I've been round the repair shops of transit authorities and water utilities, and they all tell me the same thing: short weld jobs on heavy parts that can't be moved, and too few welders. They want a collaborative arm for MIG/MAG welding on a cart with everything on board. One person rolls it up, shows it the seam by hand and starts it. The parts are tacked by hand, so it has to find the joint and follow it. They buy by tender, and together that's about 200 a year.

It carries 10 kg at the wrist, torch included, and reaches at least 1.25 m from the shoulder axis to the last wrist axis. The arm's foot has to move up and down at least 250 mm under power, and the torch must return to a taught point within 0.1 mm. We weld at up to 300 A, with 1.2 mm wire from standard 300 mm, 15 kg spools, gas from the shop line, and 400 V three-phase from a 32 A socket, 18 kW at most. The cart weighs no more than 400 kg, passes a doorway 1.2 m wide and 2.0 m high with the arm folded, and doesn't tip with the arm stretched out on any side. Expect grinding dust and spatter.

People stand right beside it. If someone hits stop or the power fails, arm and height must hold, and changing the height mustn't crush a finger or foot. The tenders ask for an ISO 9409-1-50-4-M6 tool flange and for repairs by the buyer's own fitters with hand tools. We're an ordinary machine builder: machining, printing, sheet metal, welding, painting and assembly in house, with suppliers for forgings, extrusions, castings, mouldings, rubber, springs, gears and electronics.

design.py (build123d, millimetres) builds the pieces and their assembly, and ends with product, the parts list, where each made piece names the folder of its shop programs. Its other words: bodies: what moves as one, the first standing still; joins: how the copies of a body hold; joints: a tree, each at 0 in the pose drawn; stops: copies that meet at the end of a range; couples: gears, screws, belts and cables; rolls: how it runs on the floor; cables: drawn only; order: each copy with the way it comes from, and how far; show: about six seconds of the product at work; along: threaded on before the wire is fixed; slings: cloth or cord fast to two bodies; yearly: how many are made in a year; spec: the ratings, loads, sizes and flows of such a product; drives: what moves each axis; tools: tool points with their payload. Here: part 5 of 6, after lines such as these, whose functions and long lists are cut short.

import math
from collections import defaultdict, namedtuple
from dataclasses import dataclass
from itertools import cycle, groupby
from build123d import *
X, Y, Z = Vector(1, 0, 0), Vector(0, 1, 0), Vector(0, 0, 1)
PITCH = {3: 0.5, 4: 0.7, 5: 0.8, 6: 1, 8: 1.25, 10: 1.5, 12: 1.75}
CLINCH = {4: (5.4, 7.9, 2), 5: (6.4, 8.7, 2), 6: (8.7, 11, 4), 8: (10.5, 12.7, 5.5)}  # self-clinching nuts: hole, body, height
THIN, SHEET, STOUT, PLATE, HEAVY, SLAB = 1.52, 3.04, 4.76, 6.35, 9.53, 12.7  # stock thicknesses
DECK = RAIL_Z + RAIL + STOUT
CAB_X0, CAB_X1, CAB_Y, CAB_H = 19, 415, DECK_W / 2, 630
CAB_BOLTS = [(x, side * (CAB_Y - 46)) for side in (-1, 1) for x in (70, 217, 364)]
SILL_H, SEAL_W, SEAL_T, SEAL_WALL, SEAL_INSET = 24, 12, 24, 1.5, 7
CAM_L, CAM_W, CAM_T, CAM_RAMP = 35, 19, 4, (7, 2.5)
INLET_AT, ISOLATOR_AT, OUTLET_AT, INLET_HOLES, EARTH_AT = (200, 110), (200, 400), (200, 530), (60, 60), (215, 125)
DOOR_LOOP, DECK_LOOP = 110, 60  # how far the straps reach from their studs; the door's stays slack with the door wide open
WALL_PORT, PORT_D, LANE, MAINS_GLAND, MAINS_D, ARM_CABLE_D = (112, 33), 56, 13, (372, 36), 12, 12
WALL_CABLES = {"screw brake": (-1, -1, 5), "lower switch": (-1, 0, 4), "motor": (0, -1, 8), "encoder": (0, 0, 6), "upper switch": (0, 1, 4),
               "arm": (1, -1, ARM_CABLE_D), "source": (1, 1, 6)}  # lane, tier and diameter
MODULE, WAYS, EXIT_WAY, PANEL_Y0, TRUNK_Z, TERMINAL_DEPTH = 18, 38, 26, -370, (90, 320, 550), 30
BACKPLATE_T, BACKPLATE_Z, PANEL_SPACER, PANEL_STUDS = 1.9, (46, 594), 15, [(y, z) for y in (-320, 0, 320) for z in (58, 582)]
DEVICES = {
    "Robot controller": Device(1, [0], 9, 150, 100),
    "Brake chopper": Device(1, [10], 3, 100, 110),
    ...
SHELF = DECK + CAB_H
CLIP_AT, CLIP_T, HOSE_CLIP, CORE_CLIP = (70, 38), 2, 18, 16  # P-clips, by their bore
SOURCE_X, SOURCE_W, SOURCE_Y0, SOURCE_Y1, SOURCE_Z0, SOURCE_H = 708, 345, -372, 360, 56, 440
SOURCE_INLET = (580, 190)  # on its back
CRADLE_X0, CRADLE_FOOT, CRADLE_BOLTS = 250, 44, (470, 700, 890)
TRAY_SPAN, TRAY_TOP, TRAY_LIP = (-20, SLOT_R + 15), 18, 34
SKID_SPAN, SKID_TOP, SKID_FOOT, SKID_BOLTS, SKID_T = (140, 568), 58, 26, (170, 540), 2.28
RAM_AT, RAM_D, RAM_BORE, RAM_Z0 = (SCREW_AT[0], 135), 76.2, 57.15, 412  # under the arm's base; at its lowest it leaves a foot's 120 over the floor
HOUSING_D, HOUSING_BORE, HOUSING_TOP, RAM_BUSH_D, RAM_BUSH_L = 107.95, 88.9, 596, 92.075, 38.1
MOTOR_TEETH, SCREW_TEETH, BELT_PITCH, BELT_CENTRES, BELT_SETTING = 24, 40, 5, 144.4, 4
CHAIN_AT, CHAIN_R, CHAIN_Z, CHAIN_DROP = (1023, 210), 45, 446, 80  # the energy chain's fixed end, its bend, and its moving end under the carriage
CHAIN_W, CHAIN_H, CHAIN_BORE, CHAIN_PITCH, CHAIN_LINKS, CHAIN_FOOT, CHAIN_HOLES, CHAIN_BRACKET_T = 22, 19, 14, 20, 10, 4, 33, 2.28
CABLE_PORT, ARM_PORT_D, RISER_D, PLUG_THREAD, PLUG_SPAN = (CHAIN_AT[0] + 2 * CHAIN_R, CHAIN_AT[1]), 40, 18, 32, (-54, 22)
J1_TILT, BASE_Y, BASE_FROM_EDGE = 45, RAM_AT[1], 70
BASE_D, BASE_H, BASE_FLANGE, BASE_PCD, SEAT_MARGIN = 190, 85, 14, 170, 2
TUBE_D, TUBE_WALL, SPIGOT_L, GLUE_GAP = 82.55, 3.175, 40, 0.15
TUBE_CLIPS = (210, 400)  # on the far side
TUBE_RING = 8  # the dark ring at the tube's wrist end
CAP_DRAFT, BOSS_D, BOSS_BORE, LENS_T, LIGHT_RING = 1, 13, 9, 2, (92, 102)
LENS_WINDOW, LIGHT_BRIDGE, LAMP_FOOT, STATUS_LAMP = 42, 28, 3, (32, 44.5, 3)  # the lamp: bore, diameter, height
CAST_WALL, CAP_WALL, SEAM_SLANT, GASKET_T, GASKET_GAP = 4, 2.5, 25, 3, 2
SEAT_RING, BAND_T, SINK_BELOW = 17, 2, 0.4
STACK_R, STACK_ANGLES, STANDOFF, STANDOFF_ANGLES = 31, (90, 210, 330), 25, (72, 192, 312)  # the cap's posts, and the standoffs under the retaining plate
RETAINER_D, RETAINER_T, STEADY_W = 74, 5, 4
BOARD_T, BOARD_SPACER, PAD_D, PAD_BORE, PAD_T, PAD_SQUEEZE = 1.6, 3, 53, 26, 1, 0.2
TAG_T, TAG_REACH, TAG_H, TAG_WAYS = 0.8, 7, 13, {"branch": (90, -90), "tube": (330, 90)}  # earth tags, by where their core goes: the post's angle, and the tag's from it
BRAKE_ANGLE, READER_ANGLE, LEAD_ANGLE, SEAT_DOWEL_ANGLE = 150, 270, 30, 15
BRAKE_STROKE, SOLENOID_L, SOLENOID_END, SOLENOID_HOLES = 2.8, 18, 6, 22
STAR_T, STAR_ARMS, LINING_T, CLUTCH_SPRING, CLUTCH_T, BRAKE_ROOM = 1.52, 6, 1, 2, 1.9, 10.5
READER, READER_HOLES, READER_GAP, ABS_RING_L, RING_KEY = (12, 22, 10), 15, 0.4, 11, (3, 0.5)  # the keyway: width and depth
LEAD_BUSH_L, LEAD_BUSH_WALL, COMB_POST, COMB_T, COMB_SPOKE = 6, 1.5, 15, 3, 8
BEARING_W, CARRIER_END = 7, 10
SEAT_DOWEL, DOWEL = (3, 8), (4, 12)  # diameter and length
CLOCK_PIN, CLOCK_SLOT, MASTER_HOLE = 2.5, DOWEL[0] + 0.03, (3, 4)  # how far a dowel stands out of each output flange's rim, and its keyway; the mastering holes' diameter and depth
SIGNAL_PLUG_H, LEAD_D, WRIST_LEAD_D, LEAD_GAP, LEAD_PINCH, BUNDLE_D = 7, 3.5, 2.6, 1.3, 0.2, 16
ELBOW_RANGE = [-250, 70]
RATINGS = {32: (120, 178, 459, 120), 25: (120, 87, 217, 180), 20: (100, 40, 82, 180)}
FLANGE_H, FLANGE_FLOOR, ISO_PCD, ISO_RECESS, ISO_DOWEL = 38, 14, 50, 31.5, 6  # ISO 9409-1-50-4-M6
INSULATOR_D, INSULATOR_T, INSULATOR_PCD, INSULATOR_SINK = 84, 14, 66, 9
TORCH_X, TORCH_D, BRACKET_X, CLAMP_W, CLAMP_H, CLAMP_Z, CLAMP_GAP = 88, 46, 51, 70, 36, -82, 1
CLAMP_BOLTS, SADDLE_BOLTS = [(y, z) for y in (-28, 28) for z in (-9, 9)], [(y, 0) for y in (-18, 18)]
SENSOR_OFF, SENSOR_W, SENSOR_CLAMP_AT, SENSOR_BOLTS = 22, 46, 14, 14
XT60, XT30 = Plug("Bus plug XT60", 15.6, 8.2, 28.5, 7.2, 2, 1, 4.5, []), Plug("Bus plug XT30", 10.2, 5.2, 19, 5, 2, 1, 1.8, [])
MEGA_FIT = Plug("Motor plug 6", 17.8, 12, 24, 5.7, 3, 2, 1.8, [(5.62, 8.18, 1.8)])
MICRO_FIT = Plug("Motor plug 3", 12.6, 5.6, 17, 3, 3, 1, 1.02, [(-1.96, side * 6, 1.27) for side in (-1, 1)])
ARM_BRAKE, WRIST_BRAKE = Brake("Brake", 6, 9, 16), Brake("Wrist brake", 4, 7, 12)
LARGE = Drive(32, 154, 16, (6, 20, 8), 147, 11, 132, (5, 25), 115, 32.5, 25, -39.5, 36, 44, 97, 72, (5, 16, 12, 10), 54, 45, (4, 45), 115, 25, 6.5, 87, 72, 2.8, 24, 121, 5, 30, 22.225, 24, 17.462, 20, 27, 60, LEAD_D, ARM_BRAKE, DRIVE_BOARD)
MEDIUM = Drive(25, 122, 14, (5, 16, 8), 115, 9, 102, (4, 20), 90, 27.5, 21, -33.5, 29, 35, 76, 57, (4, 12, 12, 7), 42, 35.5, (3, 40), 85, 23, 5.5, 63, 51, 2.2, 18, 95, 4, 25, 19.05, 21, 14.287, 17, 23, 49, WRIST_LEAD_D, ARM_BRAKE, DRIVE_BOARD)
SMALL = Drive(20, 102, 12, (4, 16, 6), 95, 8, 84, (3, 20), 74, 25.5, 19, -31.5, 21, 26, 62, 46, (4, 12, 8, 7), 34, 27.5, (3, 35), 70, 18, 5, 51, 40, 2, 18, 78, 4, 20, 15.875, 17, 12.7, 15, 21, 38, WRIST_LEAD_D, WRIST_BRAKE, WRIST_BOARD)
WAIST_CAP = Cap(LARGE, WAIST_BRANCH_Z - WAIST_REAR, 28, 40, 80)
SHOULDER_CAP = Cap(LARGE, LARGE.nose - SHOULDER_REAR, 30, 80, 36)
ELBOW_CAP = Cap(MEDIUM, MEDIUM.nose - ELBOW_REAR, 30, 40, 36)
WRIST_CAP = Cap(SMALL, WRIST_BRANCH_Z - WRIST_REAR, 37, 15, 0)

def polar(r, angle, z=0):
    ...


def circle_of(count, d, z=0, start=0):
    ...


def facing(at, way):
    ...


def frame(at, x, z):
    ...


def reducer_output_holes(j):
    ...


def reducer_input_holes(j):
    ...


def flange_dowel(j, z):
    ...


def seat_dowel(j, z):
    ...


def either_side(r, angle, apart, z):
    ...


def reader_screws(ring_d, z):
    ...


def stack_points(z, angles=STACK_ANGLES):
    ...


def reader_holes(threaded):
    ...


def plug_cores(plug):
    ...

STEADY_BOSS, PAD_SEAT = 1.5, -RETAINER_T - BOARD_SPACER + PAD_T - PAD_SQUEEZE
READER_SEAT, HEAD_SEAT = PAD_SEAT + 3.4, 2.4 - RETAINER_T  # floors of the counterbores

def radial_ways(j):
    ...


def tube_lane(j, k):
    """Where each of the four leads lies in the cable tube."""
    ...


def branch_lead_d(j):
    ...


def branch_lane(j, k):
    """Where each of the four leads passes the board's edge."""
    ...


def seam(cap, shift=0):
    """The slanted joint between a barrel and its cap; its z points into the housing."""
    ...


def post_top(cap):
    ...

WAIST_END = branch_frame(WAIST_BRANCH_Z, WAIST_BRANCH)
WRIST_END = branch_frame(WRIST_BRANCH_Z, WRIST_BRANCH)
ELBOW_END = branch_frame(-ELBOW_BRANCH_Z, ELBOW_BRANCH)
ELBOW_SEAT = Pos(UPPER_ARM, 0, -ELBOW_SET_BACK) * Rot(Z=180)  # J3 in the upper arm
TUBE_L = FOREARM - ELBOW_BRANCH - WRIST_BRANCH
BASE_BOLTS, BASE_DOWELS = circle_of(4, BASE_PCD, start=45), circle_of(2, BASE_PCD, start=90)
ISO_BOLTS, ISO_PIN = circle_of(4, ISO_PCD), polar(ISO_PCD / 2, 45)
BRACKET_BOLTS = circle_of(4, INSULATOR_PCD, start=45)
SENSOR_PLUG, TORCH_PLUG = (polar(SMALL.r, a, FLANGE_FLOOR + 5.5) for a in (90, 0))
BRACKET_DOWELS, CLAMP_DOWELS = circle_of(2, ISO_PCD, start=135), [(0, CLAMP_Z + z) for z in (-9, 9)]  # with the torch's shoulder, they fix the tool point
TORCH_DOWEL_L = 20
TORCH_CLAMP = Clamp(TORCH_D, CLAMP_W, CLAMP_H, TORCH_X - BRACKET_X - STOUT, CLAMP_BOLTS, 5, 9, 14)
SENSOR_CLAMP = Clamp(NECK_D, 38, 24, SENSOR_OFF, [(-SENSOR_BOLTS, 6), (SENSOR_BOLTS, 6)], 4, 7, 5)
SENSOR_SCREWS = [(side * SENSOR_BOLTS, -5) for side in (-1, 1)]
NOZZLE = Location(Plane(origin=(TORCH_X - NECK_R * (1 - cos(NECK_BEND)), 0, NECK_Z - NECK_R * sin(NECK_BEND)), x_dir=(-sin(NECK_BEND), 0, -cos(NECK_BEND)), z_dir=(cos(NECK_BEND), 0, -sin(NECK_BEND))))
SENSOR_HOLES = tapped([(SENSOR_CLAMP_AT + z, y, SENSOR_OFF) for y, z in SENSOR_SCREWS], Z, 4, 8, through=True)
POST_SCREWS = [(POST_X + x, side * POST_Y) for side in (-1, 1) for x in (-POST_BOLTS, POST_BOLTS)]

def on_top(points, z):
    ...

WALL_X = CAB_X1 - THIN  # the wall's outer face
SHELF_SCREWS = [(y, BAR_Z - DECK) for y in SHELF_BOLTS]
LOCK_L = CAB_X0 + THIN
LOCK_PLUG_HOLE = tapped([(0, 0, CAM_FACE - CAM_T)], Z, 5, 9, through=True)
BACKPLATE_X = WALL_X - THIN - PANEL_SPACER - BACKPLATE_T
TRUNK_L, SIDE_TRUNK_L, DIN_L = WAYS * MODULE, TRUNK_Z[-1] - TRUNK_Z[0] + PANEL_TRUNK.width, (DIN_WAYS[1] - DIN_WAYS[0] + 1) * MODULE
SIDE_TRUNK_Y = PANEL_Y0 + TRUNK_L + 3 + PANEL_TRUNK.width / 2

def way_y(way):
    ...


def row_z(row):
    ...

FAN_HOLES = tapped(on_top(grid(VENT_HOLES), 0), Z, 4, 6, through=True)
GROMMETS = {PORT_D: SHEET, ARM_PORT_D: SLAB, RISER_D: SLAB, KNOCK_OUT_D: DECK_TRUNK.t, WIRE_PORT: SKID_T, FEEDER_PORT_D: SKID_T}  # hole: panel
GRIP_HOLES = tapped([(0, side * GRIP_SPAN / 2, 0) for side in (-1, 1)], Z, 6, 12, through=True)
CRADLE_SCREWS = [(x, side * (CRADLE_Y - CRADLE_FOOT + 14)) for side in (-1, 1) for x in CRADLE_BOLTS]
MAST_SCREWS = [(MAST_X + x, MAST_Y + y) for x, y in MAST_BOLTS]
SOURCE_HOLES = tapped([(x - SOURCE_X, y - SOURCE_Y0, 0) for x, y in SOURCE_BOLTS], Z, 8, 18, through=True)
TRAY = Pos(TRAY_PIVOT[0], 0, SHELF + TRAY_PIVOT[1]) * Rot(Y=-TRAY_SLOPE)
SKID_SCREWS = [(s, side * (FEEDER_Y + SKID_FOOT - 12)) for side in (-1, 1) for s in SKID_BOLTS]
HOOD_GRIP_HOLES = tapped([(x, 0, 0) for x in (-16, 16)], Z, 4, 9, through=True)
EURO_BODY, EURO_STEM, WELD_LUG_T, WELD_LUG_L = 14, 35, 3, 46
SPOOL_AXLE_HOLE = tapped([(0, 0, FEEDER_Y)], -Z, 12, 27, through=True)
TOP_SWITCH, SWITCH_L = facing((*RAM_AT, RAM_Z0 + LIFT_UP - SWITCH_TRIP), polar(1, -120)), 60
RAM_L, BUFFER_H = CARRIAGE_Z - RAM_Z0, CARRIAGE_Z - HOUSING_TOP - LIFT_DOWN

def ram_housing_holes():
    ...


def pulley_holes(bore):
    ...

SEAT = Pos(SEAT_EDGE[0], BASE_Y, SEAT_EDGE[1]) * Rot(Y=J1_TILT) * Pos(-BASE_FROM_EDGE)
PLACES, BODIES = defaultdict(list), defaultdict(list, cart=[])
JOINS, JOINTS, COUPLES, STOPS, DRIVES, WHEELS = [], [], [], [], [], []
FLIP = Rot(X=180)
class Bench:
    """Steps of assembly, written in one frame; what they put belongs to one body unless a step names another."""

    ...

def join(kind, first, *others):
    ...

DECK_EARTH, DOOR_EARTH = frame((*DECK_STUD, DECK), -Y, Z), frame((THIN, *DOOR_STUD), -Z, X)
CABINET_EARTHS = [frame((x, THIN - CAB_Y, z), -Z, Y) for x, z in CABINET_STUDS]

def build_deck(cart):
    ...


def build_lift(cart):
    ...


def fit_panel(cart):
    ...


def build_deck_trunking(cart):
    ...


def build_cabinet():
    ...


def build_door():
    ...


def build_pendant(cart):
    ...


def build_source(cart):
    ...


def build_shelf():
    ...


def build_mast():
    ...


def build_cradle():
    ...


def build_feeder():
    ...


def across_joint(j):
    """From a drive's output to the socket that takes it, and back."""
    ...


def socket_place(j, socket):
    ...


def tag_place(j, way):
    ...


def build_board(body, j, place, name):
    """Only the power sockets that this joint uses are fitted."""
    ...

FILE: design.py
def build_drive(link, name, cap, place, out, output, limits):
    """One joint, built into its link. out: the frame of its output, which belongs to the body output. Its screws are set with thread locker.
    The leads come with their plugs on, and are drawn through as the links are mated."""
    j, housing, rotor, pin = cap.drive, link.body, f"{name} rotor", f"{name} brake pin"
    size, turned = f"size {j.size}", place.inverse() * out
    core = Bench(housing, place)
    gear = core.step([core.copy(f"Reducer housing {size}"), core.copy(f"Reducer output {size}", turned, output), core.copy(f"Reducer input {size}", body=rotor)])
    shaft = core.put(f"Rotor shaft {size}", way=-Z, body=rotor)
    magnets = core.put(f"Rotor {size}", Pos(Z=j.stator_z), -Z, body=rotor)
    lining = core.put(f"Brake lining {size}", Pos(Z=j.hub_z), -Z, body=rotor)
    for part, z in (("Brake star", j.hub_z - STAR_T), ("Clutch spring", j.clutch_z), ("Clutch plate", j.clutch_z - CLUTCH_T)):
        core.put(f"{part} {size}", Pos(Z=z), -Z, body=rotor)
    core.screws("Cap", *j.in_bolt, circle_of(6, j.in_pcd, j.clutch_z - CLUTCH_T), -Z, rotor)
    seat = Pos(Z=j.wall_z - BEARING_W)
    races = core.step([core.copy(f"Inner race {size}", seat, rotor), core.copy(f"Outer race {size}", seat)], -Z)
    motor = Bench(housing, place)
    carrier = motor.put(f"Motor carrier {size}")
    motor.put(f"Wave washer {size}", seat * Pos(Z=-1), Z, 110)
    stator = motor.put(f"Stator {size}", Pos(Z=j.stator_z), Z, 100)
    core.fit(f"{name} stator", motor, -Z, 110)
    brake = Pos(polar(j.pin_r, BRAKE_ANGLE, j.back_z)) * Rot(Z=BRAKE_ANGLE)
    coil, plunger = core.step([core.copy(f"{j.brake.name} solenoid", brake), core.copy(f"{j.brake.name} pin", brake, pin)], -Z)
    core.screws("Cap", 3, 8, either_side(j.pin_r, BRAKE_ANGLE, SOLENOID_HOLES, j.back_z - 2), -Z)
    code = core.put(f"Rotor encoder ring {size}", Pos(Z=j.back_z - 10), -Z, body=rotor)
    core.put("Rotor encoder", Rot(Z=READER_ANGLE) * Pos(j.ring_d / 2 + READER_GAP, 0, j.back_z - READER[2]), -Z)
    core.screws("Cap", 3, 16, reader_screws(j.ring_d, j.back_z - READER[2]), -Z)
    core.put_all(f"Standoff M4x{STANDOFF}", [facing(p, -Z) for p in stack_points(j.back_z, STANDOFF_ANGLES)], -Z)
    link = link.seen_from(place)
    casting = link.steps[0]["put"][0]
    join("press", casting, link.put("Seat dowel", Pos(seat_dowel(j, -j.carrier_t - SEAT_DOWEL[1] / 2)), travel=40))
    link.fit(f"{name} cartridge", core, Z, j.nose - j.retainer_z + 10)
    link.screws("Cap", *j.bolt, circle_of(12, j.pcd, j.flange_t), Z)
    seal = link.put(f"Lip seal {size}")
    join("press", gear[1], link.seen_from(out, output).put("Dowel", Pos(flange_dowel(j, j.out_z - DOWEL[1] / 2)), travel=20))
    hub = Bench(output, out)
    flange, tube = hub.put(f"Output flange {size}"), hub.put(f"Cable tube {size}", way=-Z, travel=30)
    join("press", flange, tube, hub.put("Dowel", facing((-j.pcd / 2 - CLOCK_PIN, 0, j.out_z + j.band / 2), X), -X, 20))
    link.fit(f"{name} output", hub, Z, j.nose - j.tube_z + 10)
    m, length, count, grip = j.out_bolt
    link.seen_from(out, output).screws("Cap", m, length, circle_of(count, j.out_pcd, j.out_z + grip), Z)
    join("press", tube, link.put(f"Lead bush {size}", Pos(Z=j.out_z + j.band), travel=20, body=output))
    join("glue", tube, link.put(f"Output encoder ring {size}", turned * Pos(Z=j.code_z), -Z, j.retainer_z - cap.top, output))
    end, seat = Bench(housing, place * Pos(Z=j.retainer_z)), Pos(Z=STEADY_BOSS - STEADY_W)
    retainer = end.put(f"Retaining plate {size}")
    steady = end.step([end.copy(f"Tube bearing inner {size}", seat, output), end.copy(f"Tube bearing outer {size}", seat)], Z, 20)
    end.put("Output encoder", Rot(Z=READER_ANGLE) * Pos(j.code_d / 2 + READER_GAP))
    end.screws("Cap", 3, 10, reader_screws(j.code_d, READER_SEAT), -Z)
    link.fit(f"{name} encoder", end, -Z, j.retainer_z - cap.top + 10)
    link.screws("Button", 4, 10, stack_points(j.retainer_z + HEAD_SEAT, STANDOFF_ANGLES), -Z)  # the plate has centred itself on the tube
    join("glue", retainer, link.put("Heat pad", Pos(Z=j.retainer_z + PAD_SEAT) * FLIP, -Z))
    link.put_all("Board spacer", [facing(p, -Z) for p in stack_points(j.retainer_z - RETAINER_T)], -Z)
    link.fit(f"{name} board", build_board(housing, j, place, name), -Z, j.retainer_z - cap.top)
    ways = ["branch", "tube"] if ONWARD[name] else ["branch"]
    link.put_all("Earth tag", [tag_place(j, way) for way in ways], -Z)
    link.put_all("Washer M4", [facing(polar(STACK_R, a, j.board_top), -Z) for a in STACK_ANGLES if a not in [TAG_WAYS[way][0] for way in ways]], -Z)
    link.put_all(f"Standoff M4x{COMB_POST}", [facing(p, -Z) for p in stack_points(j.board_top - TAG_T)], -Z)
    OPEN_DRIVES.append((name, cap, place, housing, output, tube))
    join("glue", shaft, magnets, lining, code)
    join("press", retainer, steady[1])
    join("press", tube, steady[0])
    join("press", shaft, races[0])
    join("glue", carrier, stator, races[1])  # the outer race is bonded under the washer's preload
    join("press", seal, casting)
    inner, outer, axis = (output, housing, -Z) if j is LARGE else (housing, output, Z)
    link.joint(name, "hinge", inner, outer, (0, 0, j.out_z), axis, range=limits)
    link.joint(rotor, "hinge", housing, rotor, (0, 0, j.in_z), Z)
    # Current holds the pin back and the solenoid's own spring holds it out
    link.joint(f"{name} brake", "slide", housing, pin, brake.position, Z, range=[0, BRAKE_STROKE], holds_by=[plunger, coil])
    STOPS.extend({"joint": f"{name} brake", "at": at, "between": [plunger, coil]} for at in (0, BRAKE_STROKE))
    ratio, rated, peak, speed = RATINGS[j.size]
    COUPLES.append({"follows": rotor, "drive": name, "ratio": -ratio, "between": [gear[2], gear[1]], "unit": True})
    DRIVES.append({"joint": name, "by": [stator, magnets], "rated": rated, "peak": peak, "speed": speed, "brake": True})


def close_drive(cart, name, cap, place, housing, output, tube):
    """Once all links are mated, a joint's leads are plugged in and laid in their comb, and its cap goes on."""
    j, size, link = cap.drive, f"size {cap.drive.size}", cart.seen_from(place, housing)
    join("press", tube, link.put(f"Lead bush {size}", Pos(Z=j.tube_z) * FLIP, -Z, body=output))
    comb = link.put(f"Lead comb {size}", Pos(Z=j.comb_z), -Z, j.board_top - cap.top)
    link.put_all(f"Standoff M4x{cap.post}", [facing(p, -Z) for p in stack_points(j.comb_z)], -Z)
    lid = Bench(housing, place)
    shell = lid.put(f"{CAPS[cap]} cap")
    join("glue", shell, lid.put(f"Cap gasket {size}", seam(cap, -GASKET_GAP).location))
    if cap is WAIST_CAP:
        join("snap", comb, link.put("Status lamp", Pos(Z=j.comb_z) * Rot(Y=180), -Z))
        join("glue", shell, lid.put("Status lens", Pos(Z=cap.top), -Z), lid.put("Light ring", Pos(Z=cap.top - LENS_T / 2), -Z))
    elif cap.lens:
        join("glue", shell, lid.put("Cap badge", Pos(Z=cap.top), -Z))
    link.fit(f"{name} cap", lid, -Z, 110)
    link.screws("Button", 4, 8, stack_points(post_top(cap) - CAP_WALL), -Z, travel=30)
    join("press", shell, *link.put_all("Lens plug" if cap is WAIST_CAP else "Cap plug", [Pos(p) for p in stack_points(cap.top)], -Z, 20))


def close_socket(cart, j, socket, body, banded=True):
    """The radial screws that hold an output flange in its socket, and the band that hides them."""
    bench = cart.seen_from(socket, body)
    for way in radial_ways(j):
        bench.screws("Sunk", *j.radial[:2], [way * (j.r - BAND_T * banded - SINK_BELOW) - Z * (j.band / 2)], way)
    if banded:
        bench.put(f"Joint band size {j.size}", way="opened")  # it waits on the barrel until the joint is shut, and is then rolled into its groove


CAPS = {WAIST_CAP: "Waist", SHOULDER_CAP: "Shoulder", ELBOW_CAP: "Elbow", WRIST_CAP: "Wrist"}
ONWARD = {"J1": ["on"], "J2": ["on"], "J3": ["wrist"], "J4": ["on"], "J5": ["on"], "J6": []}  # the socket that feeds the next joint
ALL_ROUND, OPEN_DRIVES = [-360, 360], []

J1_OUT = SEAT * Pos(Z=BASE_H) * across_joint(LARGE)
J1 = J1_OUT * Rot(Z=90)
J2_OUT = J1 * WAIST_END * across_joint(LARGE)
J2 = J2_OUT * Rot(Z=180 - J1_TILT)
J3 = J2 * ELBOW_SEAT
J3_OUT = J3 * Rot(Z=-90)
ELBOW = J3_OUT * across_joint(MEDIUM)
J4 = ELBOW * ELBOW_END * Pos(Z=TUBE_L) * FLIP * WRIST_END.inverse()
J4_OUT = J4 * Rot(Z=180)
J5 = J4_OUT * across_joint(SMALL) * WRIST_END.inverse()
J5_OUT = J5 * Rot(Z=-90)
J6 = J5_OUT * across_joint(SMALL) * WRIST_END.inverse()
J6_OUT = J6 * Rot(Z=180)
TOOL = J6_OUT * across_joint(SMALL) * Pos(Z=-FLANGE_H)


def build_arm(cart):
    base = cart.seen_from(SEAT, "carriage")
    join("press", "Seat plate-1", *base.put_all("Base dowel", [Pos(p - Z * 12) for p in BASE_DOWELS]))
    base.put("Arm base")
    base.screws("Cap", 8, 25, [p + Z * BASE_FLANGE for p in BASE_BOLTS], Z)

    waist = Bench("waist", J1)
    waist.put("Waist housing")
    build_drive(waist, "J1", WAIST_CAP, J1, J1_OUT, "carriage", ALL_ROUND)
    base.fit("waist", waist)
    close_socket(cart, LARGE, J1_OUT * across_joint(LARGE), "carriage")

    upper = Bench("upper arm", J2)
    upper.put("Upper arm")
    build_drive(upper, "J2", SHOULDER_CAP, J2, J2_OUT, "waist", ALL_ROUND)
    build_drive(upper, "J3", ELBOW_CAP, J3, J3_OUT, "forearm", ELBOW_RANGE)
    cart.seen_from(J2).fit("upper arm", upper, -Z, 60)
    close_socket(cart, LARGE, J1 * WAIST_END, "waist")

    fore = Bench("forearm", J4)
    housing = fore.put("Forearm housing")
    build_drive(fore, "J4", WRIST_CAP, J4, J4_OUT, "wrist 1", ALL_ROUND)
    tube = fore.seen_from(ELBOW * ELBOW_END * Rot(Z=90))
    join("glue", housing, tube.put("Tube ring", Pos(Z=TUBE_L - TUBE_RING), -Z))
    join("glue", pipe := tube.put("Forearm tube", way=-Z), housing, tube.put("Elbow", tube.place.inverse() * ELBOW, -Z))
    for way in (X, Y):
        tube.screws("Button", 5, 10, [way * (TUBE_D / 2) + Z * z for z in (SPIGOT_L / 2, TUBE_L - SPIGOT_L / 2)], way)
    for z in TUBE_CLIPS:
        join("crimp", pipe, tube.put("Rivet nut", facing((0, TUBE_D / 2, z), Y), Y, 30))
        tube.clip(HOSE_CLIP, frame((0, TUBE_D / 2 + 1, z), Z, Y), 16)
    cart.seen_from(J3).fit("forearm", fore, Z, 60)
    close_socket(cart, MEDIUM, ELBOW, "forearm")

    for body, name, place, out, output, before in (("wrist 1", "J5", J5, J5_OUT, "wrist 2", J4), ("wrist 2", "J6", J6, J6_OUT, "tool", J5)):
        wrist = Bench(body, place)
        wrist.put("Wrist housing")
        build_drive(wrist, name, WRIST_CAP, place, out, output, ALL_ROUND)
        cart.seen_from(before).fit(body, wrist, Z, 60)
        close_socket(cart, SMALL, place * WRIST_END, body)


def build_tool(cart):
    tool = cart.seen_from(TOOL, "tool")
    flange = tool.put("Tool flange", way=-Z)
    close_socket(cart, SMALL, TOOL * Pos(Z=FLANGE_H), "tool", banded=False)
    for at, way in ((SENSOR_PLUG, Y), (TORCH_PLUG, X)):
        tool.put("Tool socket", facing(at, way), way)
    join("press", flange, tool.put("Tool dowel", Pos(ISO_PIN - Z * 6), -Z))
    insulator = tool.put("Torch insulator", way=-Z)
    join("press", insulator, *tool.put_all("Dowel", [Pos(p - Z * (INSULATOR_T + STOUT)) for p in BRACKET_DOWELS], -Z, 20))
    seats = [p + Z * (INSULATOR_SINK - INSULATOR_T) for p in ISO_BOLTS]
    tool.put_all("Washer M6", [facing(p, -Z) for p in seats], -Z)
    tool.screws("Cap", 6, 16, [p - Z * 1.6 for p in seats], -Z)
    tool.put("Torch bracket", way=-Z)
    tool.screws("Cap", 5, 16, [p - Z * (INSULATOR_T + STOUT) for p in BRACKET_BOLTS], -Z)
    clamp = Pos(TORCH_X, 0, CLAMP_Z)
    saddle = tool.put("Torch saddle", clamp, X)
    join("press", saddle, *tool.put_all("Torch dowel", [facing((BRACKET_X, y, z), X) for y, z in CLAMP_DOWELS], X, 40))
    tool.screws("Cap", 6, 12, [(BRACKET_X, y, CLAMP_Z + z) for y, z in SADDLE_BOLTS], -X)
    body, _, tip, _ = tool.step([tool.copy("Torch body"), tool.copy("Torch neck"), tool.copy("Torch tip", NOZZLE), tool.copy("Gas nozzle", NOZZLE)], X, 120)
    join("clamp", body, saddle, tool.put("Torch clamp cap", clamp, X))
    tool.screws("Cap", 5, 20, [(TORCH_X + TORCH_CLAMP.grip, y, CLAMP_Z + z) for y, z in CLAMP_BOLTS], X)
    clamp = TOOL * NOZZLE * frame((SENSOR_CLAMP_AT, 0, 0), -Z, X)
    sensor, neck = Bench("tool", clamp), cart.seen_from(clamp, "tool")
    nose = sensor.seen_from(TOOL * NOZZLE)
    nose.step([nose.copy("Seam sensor"), nose.copy("Spatter shield")])
    saddle = sensor.put("Sensor saddle", way=X)
    sensor.screws("Cap", 4, 20, [(-8, y, z) for y, z in SENSOR_SCREWS], X)
    neck.fit("sensor", sensor, -X, 40)
    join("clamp", tip, saddle, neck.put("Sensor clamp cap", way=X, travel=30))
    neck.screws("Cap", 4, 16, [(SENSOR_CLAMP.grip, y, z) for y, z in SENSOR_CLAMP.bolts], X)


def build_all():
    cart = Bench()
    build_deck(cart)
    build_lift(cart)
    cart.fit("cabinet", build_cabinet())
    cart.screws("Cap", 6, 12, on_top(CAB_BOLTS, DECK + THIN), Z, travel=50)
    build_deck_trunking(cart)
    build_source(cart)
    cart.fit("shelf", build_shelf())
    cart.detour(X * 2, Z * 700)
    for point in on_top(POST_SCREWS, DECK + PLATE):
        cart.screws("Cap", 6, 16, [point], Z)
    cart.screws("Cap", 8, 10, [(WALL_X - THIN, y, DECK + z) for y, z in SHELF_SCREWS], -X)
    cart.detour(X * -40, Z * -30)
    fit_panel(cart)
    cart.fit("door", build_door())
    cart.detour(Z * 30, X * -60)
    build_pendant(cart)
    cart.fit("cradle", build_cradle())
    for point in on_top(CRADLE_SCREWS, SHELF + STOUT):
        cart.screws("Cap", 6, 16, [point], Z)
        if point.X < CRADLE_BOLTS[2]:  # through the cradle's windows
            cart.detour(Z * 40, X * (720 - point.X), Z * 50, Y * point.Y)
    cart.seen_from(TRAY).fit("feeder", build_feeder())
    cart.seen_from(TRAY, "tray").screws("Button", 6, 10, on_top(SKID_SCREWS, TRAY_TOP + SKID_T), Z)
    cart.fit("mast", build_mast())
    for point in on_top(MAST_SCREWS, SHELF + PLATE):
        cart.screws("Cap", 6, 16, [point], Z)
    build_arm(cart)
    build_tool(cart)
    for drive in OPEN_DRIVES:
        close_drive(cart, *drive)
    return cart.steps


ORDER = build_all()

# ======== What each piece is

STEEL, SHEET_STEEL, ALU, HARD_ALU, CAST_ALU = "mild steel S235", "steel DC01", "aluminium 6061-T6", "aluminium 7075-T6", "aluminium A356"
BLACK, GREY, DARK_GREY, WHITE, OLIVE = "#1b1b1c paint", "#80807c paint", "#6a6a6a paint", "#e4e2da paint", "#4c4c49 paint"
CAP_GREY, RED, BLUE, BLACK_PLASTIC = "#6e6b66 paint", "#b3202a plastic", "#1d3f86 plastic", "#18181a plastic"


def made(material, finish, *names):
    return {name: {"folder": name.lower().replace(" ", "_"), "material": material, "finish": finish} for name in names}


def thread(male, d, start, end, pitch=0):
    return {"male": male, "d": d, "pitch": pitch or PITCH[d], "from": start, "to": end}


def threads_of(bores):
    return [thread(False, b.d, b.at, b.at + b.along * b.thread) for b in bores if b.thread]


def bought(title, *parts):
    """The parts of one unit as it is sold: name, material, finish, grams, and its threads if it has any."""
    return {name: {"bought": title, "material": material, "finish": finish, "grams": grams, **({"threads": more[0]} if more else {})} for name, material, finish, grams, *more in parts}


def drive_pieces(j, reducer, motor, torque, bearing, steady, clutch):
    size, (ratio, rated, peak, _) = f"size {j.size}", RATINGS[j.size]
    return {
        **bought(f"strain wave reducer, {'high-torque ' * (j is not SMALL)}hollow unit {j.size}, {ratio} to 1, {rated} N m rated, {peak} N m peak, with crossed roller output bearing",
                 (f"Reducer housing {size}", "steel", "steel", reducer[0]), (f"Reducer output {size}", "steel", "steel", reducer[1], threads_of(reducer_output_holes(j))),
                 (f"Reducer input {size}", "steel", "steel", reducer[2], threads_of(reducer_input_holes(j)))),
        **bought(f"frameless torque motor {j.stator} x {j.stack}, 48 V, high-speed winding, {torque}", (f"Stator {size}", "electrical steel and copper", "copper", motor[0]), (f"Rotor {size}", "steel and magnets", "nickel", motor[1])),
        **{f"{race} race {size}": {"bought": bearing, "finish": "steel"} for race in ("Inner", "Outer")},
        **bought(f"thin ball bearing {steady}, {j.journal} x {j.steady_d} x {STEADY_W}", (f"Tube bearing inner {size}", "bearing steel", "steel", 2), (f"Tube bearing outer {size}", "bearing steel", "steel", 3)),
        **bought(f"friction washer {j.clutch_d} x {j.spigot_d + 0.4} x {LINING_T}, moulded brake lining", (f"Brake lining {size}", "phenolic", "#5a4632 plastic", round(j.clutch_d / 50, 1))),
        **bought(f"wave washer for a {j.bearing_d} bearing seat, 1.6 free", (f"Wave washer {size}", "spring steel", "blackened steel", 2)),
        **bought(f"magnetic code ring, incremental, {j.ring_d} x 8", (f"Rotor encoder ring {size}", "steel and ferrite", "blackened steel", 20)),
        **bought(f"magnetic code ring, absolute, {j.code_d} x 7, with keyed hub, bore {j.journal}", (f"Output encoder ring {size}", "steel and ferrite", "blackened steel", j.code_d - 2)),
        **bought(f"slit snap bushing for a {j.tube_bore:.1f} hole, with rounded mouth", (f"Lead bush {size}", "PA6", BLACK_PLASTIC, round(j.tube_bore / 25, 1))),
        **bought(f"nested wave spring {j.clutch_d} x {j.spigot_d + 0.4}, 4 free, {clutch[0]} N at {CLUTCH_SPRING}", (f"Clutch spring {size}", "spring steel", "blackened steel", clutch[1])),
        **bought(f"radial shaft seal {j.pcd} x {j.flange_d + 0.5}, NBR, turned to size by its supplier", (f"Lip seal {size}", "rubber NBR", "black rubber", j.size // 2)),
        **made(HARD_ALU, "aluminium", f"Rotor shaft {size}", f"Output flange {size}"),
        **made(ALU, "aluminium", f"Motor carrier {size}", f"Cable tube {size}", f"Retaining plate {size}"),
        **made("wear steel 450 HB", "blackened steel", f"Brake star {size}"),
        **made(SHEET_STEEL, "blackened steel", f"Clutch plate {size}"),
        **made("acetal (POM)", "#e6e6e0 plastic", f"Lead comb {size}"),
        **made("foam", "#55534f rubber", f"Cap gasket {size}"),  # soft, closed-cell EPDM, squeezed by a third
        **made("silicone", BLUE, f"Joint band {size}"),
    }


STANDARDS = {"Cap": "ISO4762", "Button": "ISO7380", "Sunk": "ISO10642", "Set": "ISO4026"}
DEVICE_TITLES = {
    "Robot controller": ("robot controller 24 V 60 W, with CAN, EtherCAT, Ethernet and 16 safe inputs and outputs", 1900),
    "Arm supply": ("power supply 400 V three-phase to 48 V 42 A 2000 W, 63 A peak", 3300),
    "Arm breaker": ("circuit breaker 60 V DC 30 A, two poles", 250),
    "Control supply": ("power supply 400 V to 24 V 10 A 240 W", 1000),
    "Lift drive": ("servo drive 400 V 400 W, 5.5 A peak, with safe torque off, brake output and a second encoder input", 1100),
    "Brake chopper": ("brake chopper 48 V 60 A with 300 W resistor", 600),
    "Safety relay": ("safety relay 24 V, two channels, 2 contacts at once and 5 after 1.2 s, 6 A", 300),
    "Contactor": ("contactor 80 A 48 V DC, 24 V coil, force-guided", 550),
    "Main contactor": ("contactor 400 V 50 A, four poles, 24 V coil, with mirror contact", 900),
    "Main breaker": ("circuit breaker 400 V 32 A, four poles", 480),
    "Branch breaker": ("circuit breaker 400 V 6 A, three poles", 330),
    "Fuse block": ("four fuse terminals for top-hat rail, bridged, with fuses 5 x 20 of 4, 2, 2 and 1 A, and 0 V terminals", 110),
    "Arm terminals": ("twin terminals for top-hat rail: two of 6 mm2 41 A, CAN, and earth", 70),
    "Mains terminals": ("terminals for top-hat rail, 400 V, 6 mm2 41 A: three phases and earth", 60),
    "Earth bar": ("earth terminal bar for top-hat rail, eight ways of 10 mm2", 90),
}

PIECES = {
    **made(STEEL, BLACK, "Long rail", "End rail", "Cross rail", "Deck plate", "Castor pad", "Rail pad", "Lift wall", "Lift back", "Lift gusset", "Shelf rail", "Shelf cross rail", "Shelf end", "Shelf plate",
           "Post", "Post foot", "Bar lug", "Lead hook", "Mast", "Mast foot", "Mast gusset", "Mast hanger", "Far cradle plate", "Near cradle plate", "Feeder tray", "Tie bar", "Spool arm",
           "Seat cheek", "Seat rib", "Seat plate"),
    **made("structural steel S355", BLACK, "Torch bracket"),
    **made(SHEET_STEEL, GREY, "Cabinet front", "Cabinet back", "Cabinet wall", "Cabinet roof", "Cabinet door", "Cabinet sill", "Cable duct", "Coil hook"),
    **made(SHEET_STEEL, BLACK, "Seat back", "Lift screen", "Pendant holder", "Side strip"),
    **made(SHEET_STEEL, DARK_GREY, "Lift casing"),
    **made(SHEET_STEEL, OLIVE, "Feeder skid", "Feeder chassis", "Feeder side", "Feeder hood"),
    **made(SHEET_STEEL, "zinc steel", "Backplate", "Chain bracket"),
    **made(STEEL, "zinc steel", "Drive plate", "Drive spacer", "Brake plate", "Rod stop"),
    **made(ALU, BLACK, "Guide plate"),
    **made(HARD_ALU, BLACK, "Carriage plate"),
    **made(ALU, "aluminium", "Push tube", "Ram housing", "Handle bar", "Bellows strip", "Torch saddle", "Torch clamp cap"),
    **made(ALU, "#222224 paint", "Sensor clamp cap", "Tube ring"),
    **made(ALU, "#a85a28 paint", "Sensor saddle"),
    **made("acetal (POM)", BLACK_PLASTIC, "Slide washer"),
    **made("silicone", "#8fb4d0 rubber", "Heat pad"),  # soft, filled to 3 W/mK, self-adhesive on one side
    **made("hardened shaft steel", "chrome", "Guide rod", "Guide ram"),
    **made(CAST_ALU, WHITE, "Waist housing", "Upper arm", "Elbow", "Forearm housing", "Wrist housing"),
    **made(ALU, WHITE, "Arm base", "Forearm tube"),
    **made(HARD_ALU, CAP_GREY, "Tool flange"),
    **made("PC-ABS", "#6e6b66 plastic", "Waist cap", "Shoulder cap", "Elbow cap", "Wrist cap"),
    **made("acrylic", "#cfd0cc plastic", "Status lens", "Light ring", "Cap badge"),  # opal
    **made("phenolic laminate", BLACK_PLASTIC, "Torch insulator"),
    **made("FR4", "green", "Drive board", "Wrist board"),
    **drive_pieces(LARGE, (3060, 900, 400), (920, 367), "4.3 N m at 28 A, 12 N m peak, 2400 rpm", "thin ball bearing 6806, 30 x 42 x 7", 6704, (450, 8)),
    **drive_pieces(MEDIUM, (1620, 470, 210), (500, 200), "2.4 N m at 24 A, 6.7 N m peak, 3600 rpm", "BEARING 6805", 6703, (260, 7)),
    **drive_pieces(SMALL, (1060, 310, 130), (250, 100), "1.25 N m at 10 A, 3.5 N m peak, 3000 rpm", "BEARING 6804", 6702, (80, 3)),
    **bought(f"locking solenoid 24 V 3 W, spring-applied pin {ARM_BRAKE.pin}, {BRAKE_STROKE} stroke, 3 kN across", ("Brake solenoid", "steel and copper", "zinc steel", 26), ("Brake pin", "hardened steel", "steel", 9)),
    **bought(f"locking solenoid 24 V 3 W, spring-applied pin {WRIST_BRAKE.pin}, {BRAKE_STROKE} stroke, 1 kN across", ("Wrist brake solenoid", "steel and copper", "zinc steel", 16), ("Wrist brake pin", "hardened steel", "steel", 4)),
    **bought(f"LED ring {STATUS_LAMP[1]} x {STATUS_LAMP[0]}, 12 V 2 W, 16 addressable colour LEDs, with snap feet and a three-core lead", ("Status lamp", "PC", "#e6e6e0 plastic", 3)),
    **bought("incremental magnetic encoder reader 5 V", ("Rotor encoder", "plastic", BLACK_PLASTIC, 5)),
    **bought("absolute magnetic encoder reader 5 V, 19 bit", ("Output encoder", "plastic", BLACK_PLASTIC, 5, threads_of(reader_holes(True)))),
    **{k: v for length, metal, grams in ((STANDOFF, "aluminium", 3), (COMB_POST, "steel", 5), (40, "steel", 13), (80, "steel", 26)) for k, v in bought(f"hexagon standoff M4 x {length}, male and female, {metal}", (
        f"Standoff M4x{length}", metal, metal, grams, [thread(True, 4, (0, 0, 0), (0, 0, -10)), thread(False, 4, (0, 0, length), (0, 0, length - 10))])).items()},
    **bought(f"round spacer 4.3 x 8 x {BOARD_SPACER}, aluminium", ("Board spacer", "aluminium", "aluminium", 0.3)),
    **bought("ring terminal M4, angled, 1.5 to 4 mm2", ("Earth tag", "copper", "tin", 1.5)),
    **bought("connector XT60, 30 A, board socket and lead plug", (XT60.name, "PA6 and brass", "#e0b020 plastic", 7)),
    **bought("connector XT30, 15 A, board socket and lead plug", (XT30.name, "PA6 and brass", "#e0b020 plastic", 2)),
    **bought("connector Mega-Fit, 6 contacts of 23 A, header and receptacle", (MEGA_FIT.name, "PA6 and brass", BLACK_PLASTIC, 9)),
    **bought("connector Micro-Fit, 3 contacts of 8.5 A, header and receptacle", (MICRO_FIT.name, "PA6 and brass", BLACK_PLASTIC, 2)),
    **bought(f"flush hole plug {BOSS_BORE}", ("Cap plug", "LDPE", "#6e6b66 plastic", 0.2)),
    **bought(f"flush hole plug {BOSS_BORE}, translucent", ("Lens plug", "LDPE", "#cfd0cc plastic", 0.2)),
    **bought("swivel castor with brake, 150 x 48 PU, plate 115 x 105, 300 kg", ("Castor plate", "steel", "zinc steel", 480), ("Castor fork", "steel", "zinc steel", 760),
             ("Castor wheel", "polyamide", "#d8d6d0 plastic", 450), ("Castor tread", "polyurethane", RED, 280), ("Castor pedal", "steel", "zinc steel", 110)),
    **bought("ball screw 25 x 5, 505 long, machined and keyed ends, with flanged nut", ("Ball screw", "hardened steel", "steel", 1670, [thread(True, 20, (0, 0, -53), (0, 0, -36), 1)]), ("Ball nut", "hardened steel", "steel", 420)),
    **bought("flanged ball screw support 20, paired angular contact bearings", ("Screw support", "steel", "blackened steel", 720), ("Support races", "bearing steel", "steel", 140)),
    **bought("bearing lock nut M20 x 1", ("Lock nut", "steel", "blackened steel", 22, [thread(False, 20, (0, 0, 0), (0, 0, -11), 1)])),
    **bought("servo motor 60 frame, 400 V 400 W, 1.27 N m rated, 3.8 N m peak, 3000 rpm, with keyed shaft, 24 V brake and absolute encoder", ("Lift motor", "aluminium", BLACK, 1450), ("Lift motor shaft", "steel", "steel", 350)),
    **bought(f"timing pulley HTD 5M, {MOTOR_TEETH} teeth, bore 14 with keyway", ("Motor pulley", "aluminium", "aluminium", 65, threads_of(pulley_holes(14)))),
    **bought(f"timing pulley HTD 5M, {SCREW_TEETH} teeth, bore 17 with keyway", ("Screw pulley", "aluminium", "aluminium", 170, threads_of(pulley_holes(17)))),
    **bought("timing belt HTD 450-5M-15", ("Lift belt", "rubber CR", "black rubber", 27)),
    **bought("flanged linear plain bearing, self-aligning, with one PTFE liner in a ball seat, for a 25.4 shaft, 3 kN", ("Linear bush", "steel", "steel", 510), ("Bush liner", "bronze and PTFE", "bronze", 50)),
    **bought(f"energy chain, inside {CHAIN_BORE} x {CHAIN_BORE}, bend radius {CHAIN_R}, 28 links of {CHAIN_PITCH}, with end flanges and strain relief",
             ("Energy chain fixed end", "PA6", BLACK_PLASTIC, 40), ("Energy chain moving end", "PA6", BLACK_PLASTIC, 70)),
    **bought(f"sleeve bearing {RAM_D} x {RAM_BUSH_D} x {RAM_BUSH_L}, filament-wound, PTFE-lined", ("Ram bush", "glass fibre and epoxy", "#3a3a36 plastic", 150)),
    **bought(f"polyurethane ring buffer 75.4 x 104 x {BUFFER_H}", ("Ram buffer", "rubber", "black rubber", 80)),
    **bought("spring-applied brake 24 V 20 W, 4 N m, bore 15 with keyway, with incremental encoder", ("Screw brake", "steel and copper", "blackened steel", 1050), ("Screw brake rotor", "steel", "steel", 130)),
    **bought("round-ended key 5 x 5 x 16 to DIN 6885", ("Parallel key", "steel", "steel", 2.9)),
    **bought("socket screw M6 with a shoulder of 8 x 16, to ISO 7379", ("Shoulder screw", "steel", "blackened steel", 13, [thread(True, 6, (0, 0, -16), (0, 0, -27))])),

    **bought("inductive proximity switch M8 x 1, 24 V, with an opening and a closing output, senses to 2 mm", ("Limit switch", "stainless steel", "stainless steel", 15, [thread(True, 8, (0, 0, 0), (0, 0, -SWITCH_L), 1)])),
    **bought("three-sided pleated way cover 600 x 175 x 440, flame-resistant", ("Bellows", "fabric", "#202021 fabric", 1050)),
    **bought("weld-on bullet hinge 12 x 80", ("Hinge pin half", STEEL, GREY, 45), ("Hinge socket half", STEEL, GREY, 32)),
    **bought("quarter-turn cabinet lock 19, cam 35, with detent", ("Lock barrel", "zinc", "chrome", 21, [thread(True, 19, (0, 0, 0), (0, 0, -LOCK_L), 1)]), ("Lock plug", "zinc", "zinc steel", 16, threads_of(LOCK_PLUG_HOLE))),
    **bought(f"lock cam {CAM_L} x {CAM_W} x {CAM_T}, with lead-in ramps, square 7", ("Lock cam", "steel", "zinc steel", 21)),
    **bought("CEE panel inlet 400 V 32 A, five poles", ("Mains inlet", "PA6", RED, 220)),
    **bought("switch disconnector 400 V 40 A, four poles, flush mounting, IP65, red handle for a padlock", ("Main switch", "PA6", RED, 260)),
    **bought(f"hollow door seal {SEAL_W} x {SEAL_T}, EPDM sponge, 40 N a metre at 27 % squeeze, self-adhesive, 2.9 m", ("Door seal", "foam", "black rubber", 120)),
    **bought(f"top-hat rail EN 60715 TH 35-7.5, {DIN_L} long", ("DIN rail", "steel", "zinc steel", 140)),
    **bought("end clamp for top-hat rail", ("End clamp", "PA6", "#9a9c9e plastic", 7)),
    **{k: v for name, length in (("Panel", TRUNK_L), ("Side", SIDE_TRUNK_L)) for part, title, grams in (("trunking", "slotted trunking 40 x 60", 0.25), ("trunking lid", "lid for slotted trunking 40", 0.1))
       for k, v in bought(f"{title}, {length} long", (f"{name} {part}", "PVC", "#9a9c9e plastic", round(grams * length))).items()},
    **bought("steel trunking 60 x 50, 567 long, with two knock-outs", ("Deck trunking", "steel", BLACK, 560)),
    **bought("lid for steel trunking 60, 567 long", ("Deck trunking lid", "steel", BLACK, 270)),
    **bought("ring terminal M5, 6 mm2", ("Earth lug", "copper", "tin", 3)),
    **bought(f"round cable entry plate {PORT_D}, with strain relief", ("Cable entry", "rubber EPDM", "black rubber", 14)),
    **{k: v for d, t in GROMMETS.items() for k, v in bought(f"rubber grommet for a {d} mm hole, {t} mm panel", (f"Grommet {d}", "rubber EPDM", "black rubber", d // 10)).items()},
    **bought("earthing weld stud M5 x 10 with a flange of 13, steel 4.8, copper plated", ("Weld stud", STEEL, "copper", 2.3, [thread(True, 5, (0, 0, 2), (0, 0, 10))])),
    **bought(f"weld-on spacer stud 14 x {PANEL_SPACER}, with M6 x 15", ("Panel stud", STEEL, GREY, 21, [thread(True, 6, (0, 0, PANEL_SPACER + 1), (0, 0, 30))])),
    **bought("blind rivet nut M5, flat head, sheet 2.5-4.5, steel", ("Rivet nut", "steel", "zinc steel", 2, [thread(False, 5, (0, 0, -6.5), (0, 0, -12))])),
    **bought("bulkhead connector M32 with plug, 2 poles 60 A 60 V, earth to its shell, and 4 signal poles", ("Arm connector", "zinc", "nickel", 190, [thread(True, PLUG_THREAD, (0, 0, 0), (0, 0, PLUG_SPAN[1]), 1.5)])),
    **bought("panel nut M32 x 1.5", ("Connector nut", "brass", "nickel", 16, [thread(False, PLUG_THREAD, (0, 0, 0), (0, 0, 5), 1.5)])),
    **bought("thick washer M5, DIN 7349, 5.3 x 15 x 2, 200 HV", ("Thick washer", "steel", "zinc steel", 2.4)),
    **bought("thick washer M6, DIN 7349, 6.4 x 17 x 3, 200 HV", ("Thick washer M6", "steel", "zinc steel", 4.6)),
    **bought("serrated lock washer M5, DIN 6798 A", ("Lock washer", "spring steel", "zinc steel", 0.3)),
    **bought("ribbed plug for square tube 38", ("Tube plug", "HDPE", BLACK_PLASTIC, 7)),
    **bought("panel nut M19 x 1", ("Lock nut M19", "steel", "zinc steel", 3, [thread(False, 19, (0, 0, 0), (0, 0, 3), 1)])),
    **bought("filter fan 24 V 5 W, 60 m3 an hour, IP54, M4 brass inserts", ("Filter fan", "ABS", "#c9c9c4 plastic", 330, threads_of(FAN_HOLES))),
    **bought("outlet filter, IP54, M4 brass inserts", ("Outlet filter", "ABS", "#c9c9c4 plastic", 140, threads_of(FAN_HOLES))),
    **bought("key selector switch 22, 24 V 3 A", ("Key switch", "zinc", "chrome", 70, [thread(True, 22, (0, 0, 0), (0, 0, -12), 1)])),
    **bought("panel nut M22 x 1", ("Key switch nut", "zinc", "zinc steel", 6, [thread(False, 22, (0, 0, 0), (0, 0, 5), 1)])),
    **{k: v for name, span in (("Cable gland", "7 to 12"), ("Mains gland", "11 to 17"))
       for k, v in bought(f"cable gland M25 x 1.5, clamps {span}", (name, "PA6", BLACK_PLASTIC, 18, [thread(True, 25, (0, 0, 0), (0, 0, -10), 1.5)])).items()},
    **bought("gland nut M25 x 1.5", ("Gland nut", "PA6", BLACK_PLASTIC, 3, [thread(False, 25, (0, 0, 0), (0, 0, 5), 1.5)])),
    **bought("bridge handle 132, M6 inserts", ("Bridge handle", "PA6-GF30", BLACK_PLASTIC, 85, threads_of(GRIP_HOLES))),
    **{k: v for name, (title, grams) in DEVICE_TITLES.items() for k, v in bought(title, (name, "steel and plastic", "#9a9c9e paint", grams)).items()},
    **bought("teach pendant 24 V 12 W, 10 inch, with two-channel stop button and enabling switch", ("Pendant case", "PC-ABS", "#77787a plastic", 1250), ("Pendant screen", "glass", "#4a4c4e plastic", 150),
             ("Key strip", "plastic", "#c8c8c4 plastic", 8), ("Soft keys", "plastic", "#e6e6e0 plastic", 8), ("Green button", "plastic", "#1f8f4e plastic", 15), ("White button", "plastic", "#e6e6e0 plastic", 15), ("Stop button", "plastic", RED, 35)),
    **bought("MIG/MAG power source 400 V 350 A, 16 kVA, with EtherCAT, fused feeder output and gas inlet", ("Source case", "steel", "#141416 paint", 41000, threads_of(SOURCE_HOLES)), ("Source front", "ABS", "#38393c plastic", 700),
             ("Source hood", "steel", "#8f1a26 paint", 2400), ("Source bumper", "ABS", "#8f1a26 plastic", 60), ("Weld socket", "brass and rubber", "#2a3a4a plastic", 50), ("Control socket", "zinc", "nickel", 9)),
    **bought("clamping lever M8 x 16", ("Clamping lever", "zinc", BLACK, 95, [thread(True, 8, (0, 0, 0), (0, 0, -16))])),
    **bought("round spacer 6.4 x 12 x 5, steel", ("Pivot bush", "steel", "zinc steel", 3)),
    **bought("large washer ISO7093 M6, 18 x 1.6", ("Large washer M6", "steel", "zinc steel", 2.8)),
    **bought("large washer ISO7093 M8, 24 x 2", ("Large washer M8", "steel", "zinc steel", 6.2)),
    **bought("self-clinching nut M8, for sheet of 1.4 and more", ("Clinch nut M8", "steel", "zinc steel", 3.5, [thread(False, 8, (0, 0, -0.9), (0, 0, CLINCH[8][2]))])),
    **{k: v for bore in (HOSE_CLIP, CORE_CLIP) for k, v in bought(f"P-clip {bore}, steel, rubber-lined", (f"P-clip {bore}", "steel", "blackened steel", bore)).items()},
    **bought("small handle 32, M4 inserts", ("Hood grip", "PA6", BLACK_PLASTIC, 12, threads_of(HOOD_GRIP_HOLES))),
    **bought("four-roll wire feed gear motor 24 V 80 W, 200 rpm, with encoder, on an insulating base", ("Wire drive", "aluminium", "aluminium", 2600), ("Feed roll", "hardened steel", "steel", 120)),
    **bought("gas solenoid valve 24 V 6 W", ("Gas valve", "brass", "brass", 130)),
    **bought("Euro torch socket 500 A, brass with an M12 stem, in an insulating flange", ("Euro socket", "brass", BLACK_PLASTIC, 260, [thread(True, 12, (0, 0, -EURO_BODY - 1), (0, 0, -EURO_STEM))])),
    **bought("tubular cable lug 70 mm2, M12", ("Weld lug", "copper", "tin", 38)),
    **bought("push button 12, 24 V 2 A, IP65", ("Feeder button", "stainless steel", "stainless steel", 8, [thread(True, 12, (0, 0, 0), (0, 0, -10), 0.75)])),
    **bought("panel nut M12 x 0.75", ("Button nut", "brass", "nickel", 1.2, [thread(False, 12, (0, 0, 0), (0, 0, 2), 0.75)])),
    **bought("cover for a 300 wire spool, with hinged lid and sprung latch", ("Spool shell", "PP", "#4c4c49 plastic", 950), ("Spool lid", "PP", "#4c4c49 plastic", 420), ("Spool latch", "PA6", "#4c4c49 plastic", 5)),
    **bought("weld-on piano hinge 20 x 1, 220 long", ("Fixed hinge leaf", SHEET_STEEL, OLIVE, 27), ("Moving hinge leaf", SHEET_STEEL, OLIVE, 21)),
    **bought("magnetic catch 40 N, two holes at 30", ("Hood catch", "PA6 and ferrite", BLACK_PLASTIC, 25)),
    **bought("spool hub 50 with friction brake", ("Spool axle", "steel", "zinc steel", 520, threads_of(SPOOL_AXLE_HOLE)),
             ("Spool hub", "PA6", BLACK_PLASTIC, 220, [thread(True, 50.4, (0, 0, -68), (0, 0, -48), 3)])),
    **bought("spool hub nut 50", ("Spool nut", "PA6", BLACK_PLASTIC, 35, [thread(False, 50.4, (0, 0, -66), (0, 0, -50), 3)])),
    **bought("spool D300 of 1.2 welding wire, 15 kg", ("Wire spool", "steel", "copper", 15700)),
    **bought("robot welding torch 350 A, air-cooled, insulated neck, with a collision sensor that gives way at 40 N m", ("Torch body", "aluminium", "#19191b paint", 1250), ("Torch neck", "copper", "#19191b paint", 190),
             ("Torch tip", "copper", "copper", 150), ("Gas nozzle", "copper", "#211e1d paint", 110)),
    **bought("laser seam sensor 48 V 8 W, 660 nm, CAN", ("Seam sensor", "aluminium", "#1f4f93 paint", 620, threads_of(SENSOR_HOLES)), ("Spatter shield", "copper", "copper", 26)),
    **bought("sensor socket M8, 4 poles, 60 V 4 A", ("Tool socket", "brass", "nickel", 6, [thread(True, 8, (0, 0, 0), (0, 0, -10), 1)])),
    "Switch nut": {"bought": "ISO4035 M8x1"},
    **{f"Nut M{m}": {"bought": f"ISO4032 M{m}"} for m in (5, 6)},
    "Stem nut": {"bought": "ISO4035 M12"},
    **{f"Washer M{m}": {"bought": f"ISO7089 M{m}"} for m in (4, 6, 12)},
    **{f"Clinch nut M{m}": {"bought": f"CLINCH M{m}"} for m in (4, 5, 6)},
    **{name: {"bought": f"ISO2338 {d}x{length}"} for name, (d, length) in (("Seat dowel", SEAT_DOWEL), ("Dowel", DOWEL), ("Torch dowel", (DOWEL[0], TORCH_DOWEL_L)))},
    "Base dowel": {"bought": "ISO2338 8x24"},
    "Tool dowel": {"bought": "ISO2338 6x16"},
    **{name: {"bought": f"{STANDARDS[name.split()[0]]} {name.split()[-1]}", "finish": "blackened steel"} for name in PLACES if " screw M" in name},
}
PIECES["Ram housing"]["threads"] = [thread(False, b.d, b.at, b.at + b.along * b.thread, 1) for b in ram_housing_holes() if b.fit]
for race, grams in (("Inner", 8), ("Outer", 18)):
    PIECES[f"{race} race size {LARGE.size}"].update(material="bearing steel", grams=grams)


# ======== Cables and hoses

CABLES = []
EARTH_CORE = "#9bb52a rubber"
RED_CORE, SIGNAL, PHASE = "#b3202a rubber", "#8a8a86 rubber", "#c86a1e rubber"
BUS = (RED_CORE, "black rubber", "#3a7d44 rubber", EARTH_CORE)  # 48 V, return, the twisted CAN pair and earth


def on(body, place, *points):
    return [(body, (place * Pos(Vector(p))).position) for p in points]


def cable(d, corners, finish="black rubber", bend=3.5):
    """Runs straight from corner to corner, and takes each at its own radius, or else at so many diameters."""
    ways = [(b[1] - a[1]).normalized() for a, b in zip(corners, corners[1:])]
    through = [[*corners[0], ways[0]]]
    for (body, corner, *radius), before, after in zip(corners[1:], ways, ways[1:]):
        reach = (radius[0] if radius else bend * d) * math.tan(math.radians(before.get_angle(after)) / 2)
        through += [[body, corner - before * reach, before], [body, corner + after * reach, after]] if reach > 0.5 else [[body, corner, after]]
    CABLES.append({"d": d, "finish": finish, "through": [*through, [*corners[-1], ways[-1]]]})


def core_end(j, socket, k=0):
    """Where a lead leaves a socket of the board; k counts the cores of a power plug."""
    _, _, *plug = j.board.sockets[socket]
    return (socket_place(j, socket) * (Pos(0, plug_cores(plug[0])[k], plug[0].height) if plug else Pos(Z=SIGNAL_PLUG_H))).position


def bus_end(j, socket, way, k):
    if k == 3:
        return (tag_place(j, way) * Pos(TAG_REACH, 0, TAG_H)).position
    return core_end(j, socket, k) if k < 2 else core_end(j, "CAN in" if socket == "in" else "CAN on")


def turn_level(j, d):
    """Leads cross the board here, a bend's radius behind its highest plug."""
    return j.board_top - j.board.sockets["in"][2].height - 3.5 * d - 0.5


def through_tube(output, body, j, place, end, k):
    """A lead from the output's side through a drive's cable tube and comb, to its end on the board."""
    aside, z = tube_lane(j, k), turn_level(j, j.lead_d)
    return on(output, place, aside + Z * (j.out_z + j.band + LEAD_BUSH_WALL)) + on(body, place, aside + Z * j.tube_z, aside + Z * z, (end.X, end.Y, z), end)


def into_branch(body, j, place, socket, k, branch_z):
    """A lead from its end on the board, through the comb's edge and between the board and the barrel, to the branch's axis."""
    end, edge, d = bus_end(j, socket, "branch", k), branch_lane(j, k), branch_lead_d(j)
    z = turn_level(j, d) - d - 0.5
    return on(body, place, end, (end.X, end.Y, z), *[(0, edge.Y, z)] * (k < 3), edge + Z * z, edge + Z * branch_z)


def round_board(body, j, place, d, start, angle, end, finish):
    """A lead from the motor's side, round the board's edge at the angle."""
    clear = max(j.board.d / 2 + d / 2 + 1.5, math.hypot(start[-2].X, start[-2].Y) + 3.5 * d + 0.5 if len(start) == 2 else 0)
    edge, z = polar(clear, angle), min(end.Z, j.board_top - 12) - 3.5 * d - 0.5
    cable(d, on(body, place, *start[:-1], edge + Z * start[-1], edge + Z * z, (end.X, end.Y, z), end), finish)


Terminal = namedtuple("Terminal", "y z trunk")  # trunk: the height of the trunking that it faces
TOP, BOTTOM, FIXED_BEND = 1, -1, 3
TRUNK_LANES = cycle([(depth, aside) for depth in range(9, 52, 7) for aside in (-9, 9)])


def terminal(name, side, way, unit=0):
    device = DEVICES[name]
    return Terminal(way_y(device.firsts[unit] + way), row_z(device.row) + side * (device.height / 2 - 1), TRUNK_Z[device.row + (side == TOP)])


def on_deck(*points):
    return on("cart", Pos(Z=DECK), *points)


def on_panel(depth, *points):
    return on_deck(*[(BACKPLATE_X - depth, y, z) for y, z in points])


def mouth(end):
    return on_panel(TERMINAL_DEPTH, (end.y, end.z))


def in_trunking(start, y, trunk, lane=None):
    """From a terminal into its trunking, and by the side trunking if need be, to y in another."""
    depth, aside = lane or next(TRUNK_LANES)
    side = [(SIDE_TRUNK_Y + aside, z + aside) for z in (start.trunk, trunk)] * (trunk != start.trunk)
    return mouth(start) + on_panel(depth, (start.y, start.trunk + aside), *side, (y, trunk + aside))


def link(d, a, b, finish=SIGNAL, lane=None):
    a, b = terminal(*a), terminal(*b)
    cable(d, (mouth(a) if a.y == b.y else in_trunking(a, b.y, b.trunk, lane)) + mouth(b), finish, FIXED_BEND)


def out_of_cabinet(name, start, x):
    """From a terminal down through the lowest trunking and the cable entry, and on along the deck to x."""
    lane, tier, _ = WALL_CABLES[name]
    y, z, depth = WALL_PORT[0] + LANE * lane, WALL_PORT[1] + LANE * tier, 24 - 12 * tier
    start, slot = terminal(*start), way_y(EXIT_WAY + lane)
    return (mouth(start) if start.y == slot else in_trunking(start, slot, TRUNK_Z[0], (depth, 8 * (lane < 0)))) + on_panel(depth, (y, z)) + on_deck((WALL_X, y, z), (x, y, z))


def wire_mains():
    inlet, switch = Vector(INLET_AT[0], CAB_Y - 30, INLET_AT[1]), Vector(ISOLATOR_AT[0], CAB_Y - 55, ISOLATOR_AT[1])
    cable(MAINS_D, on_deck(inlet, inlet - Y * 72, switch - Vector(0, 47, 15), switch - Z * 15))
    end = terminal("Main breaker", BOTTOM, 2)
    under = (end.y, end.z - FIXED_BEND * MAINS_D - 2)
    cable(MAINS_D, on_deck(switch + Z * 15, (switch.X, end.y, switch.Z + 15)) + on_panel(90, under) + on_panel(TERMINAL_DEPTH, under) + mouth(end), bend=FIXED_BEND)
    for d, a, b, lane in ((10, ("Main breaker", TOP, 2), ("Main contactor", TOP, 1), (30, 8)),
                          (8, ("Main breaker", TOP, 0), ("Branch breaker", TOP, 1), (18, 0)),
                          (6, ("Branch breaker", BOTTOM, 0), ("Arm supply", TOP, 6), (18, 0)),
                          (6, ("Branch breaker", BOTTOM, 2), ("Control supply", TOP, 3), (26, 0)),
                          (8, ("Main contactor", BOTTOM, 0), ("Branch breaker", BOTTOM, 0, 1), (30, 0)),
                          (6, ("Branch breaker", TOP, 1, 1), ("Lift drive", TOP, 0), (44, 0)),
                          (10, ("Main contactor", BOTTOM, 2), ("Mains terminals", TOP, 1), None)):
        link(d, a, b, "black rubber", lane)
    start, (y, z), (x, height), rear = terminal("Mains terminals", BOTTOM, 0), MAINS_GLAND, SOURCE_INLET, SOURCE_Y1 + 50
    cable(MAINS_D, mouth(start) + on_panel(TERMINAL_DEPTH, (start.y, z), (y, z))
          + on_deck((WALL_X + 50, y, z), (x - 60, rear, z), (x, rear, z), (x, rear, height), (x, SOURCE_Y1, height)), bend=FIXED_BEND)


def wire_earth():
    inlet, end = Vector(INLET_AT[0] + 16, CAB_Y - 30, INLET_AT[1]), terminal("Earth bar", BOTTOM, 3)
    under = (end.y, end.z - 36)
    cable(4, on_deck(inlet, (inlet.X, end.y, inlet.Z)) + on_panel(90, under) + on_panel(TERMINAL_DEPTH, under) + mouth(end), EARTH_CORE)
    end = terminal("Earth bar", BOTTOM, 2)
    cable(4, on_panel(3, (EARTH_AT[0] + 24, EARTH_AT[1]), (end.y, EARTH_AT[1])) + mouth(end), EARTH_CORE)
    cable(4, in_trunking(terminal("Earth bar", BOTTOM, 1), PANEL_Y0 - 15, TRUNK_Z[0]) + on("cart", Pos(Z=DECK) * CABINET_EARTHS[2], (70, 0, 10), (24, 0, 4)), EARTH_CORE)
    for body, far, near, loop in (("door", Pos(Z=DECK) * DOOR_EARTH, CABINET_EARTHS[0], DOOR_LOOP), ("cart", DECK_EARTH, CABINET_EARTHS[1], DECK_LOOP)):
        cable(4, on("cart", Pos(Z=DECK) * near, (24, 0, 4), (loop, 0, 24)) + on(body, far, (loop, 0, 24), (24, 0, 4)), EARTH_CORE)
    link(4, ("Earth bar", BOTTOM, 0), ("Arm supply", BOTTOM, 7), EARTH_CORE)
    for way, end in enumerate((("Mains terminals", TOP, 0), ("Arm terminals", TOP, 3), ("Control supply", TOP, 2), ("Lift drive", TOP, 1))):
        link(4, ("Earth bar", TOP, way), end, EARTH_CORE)
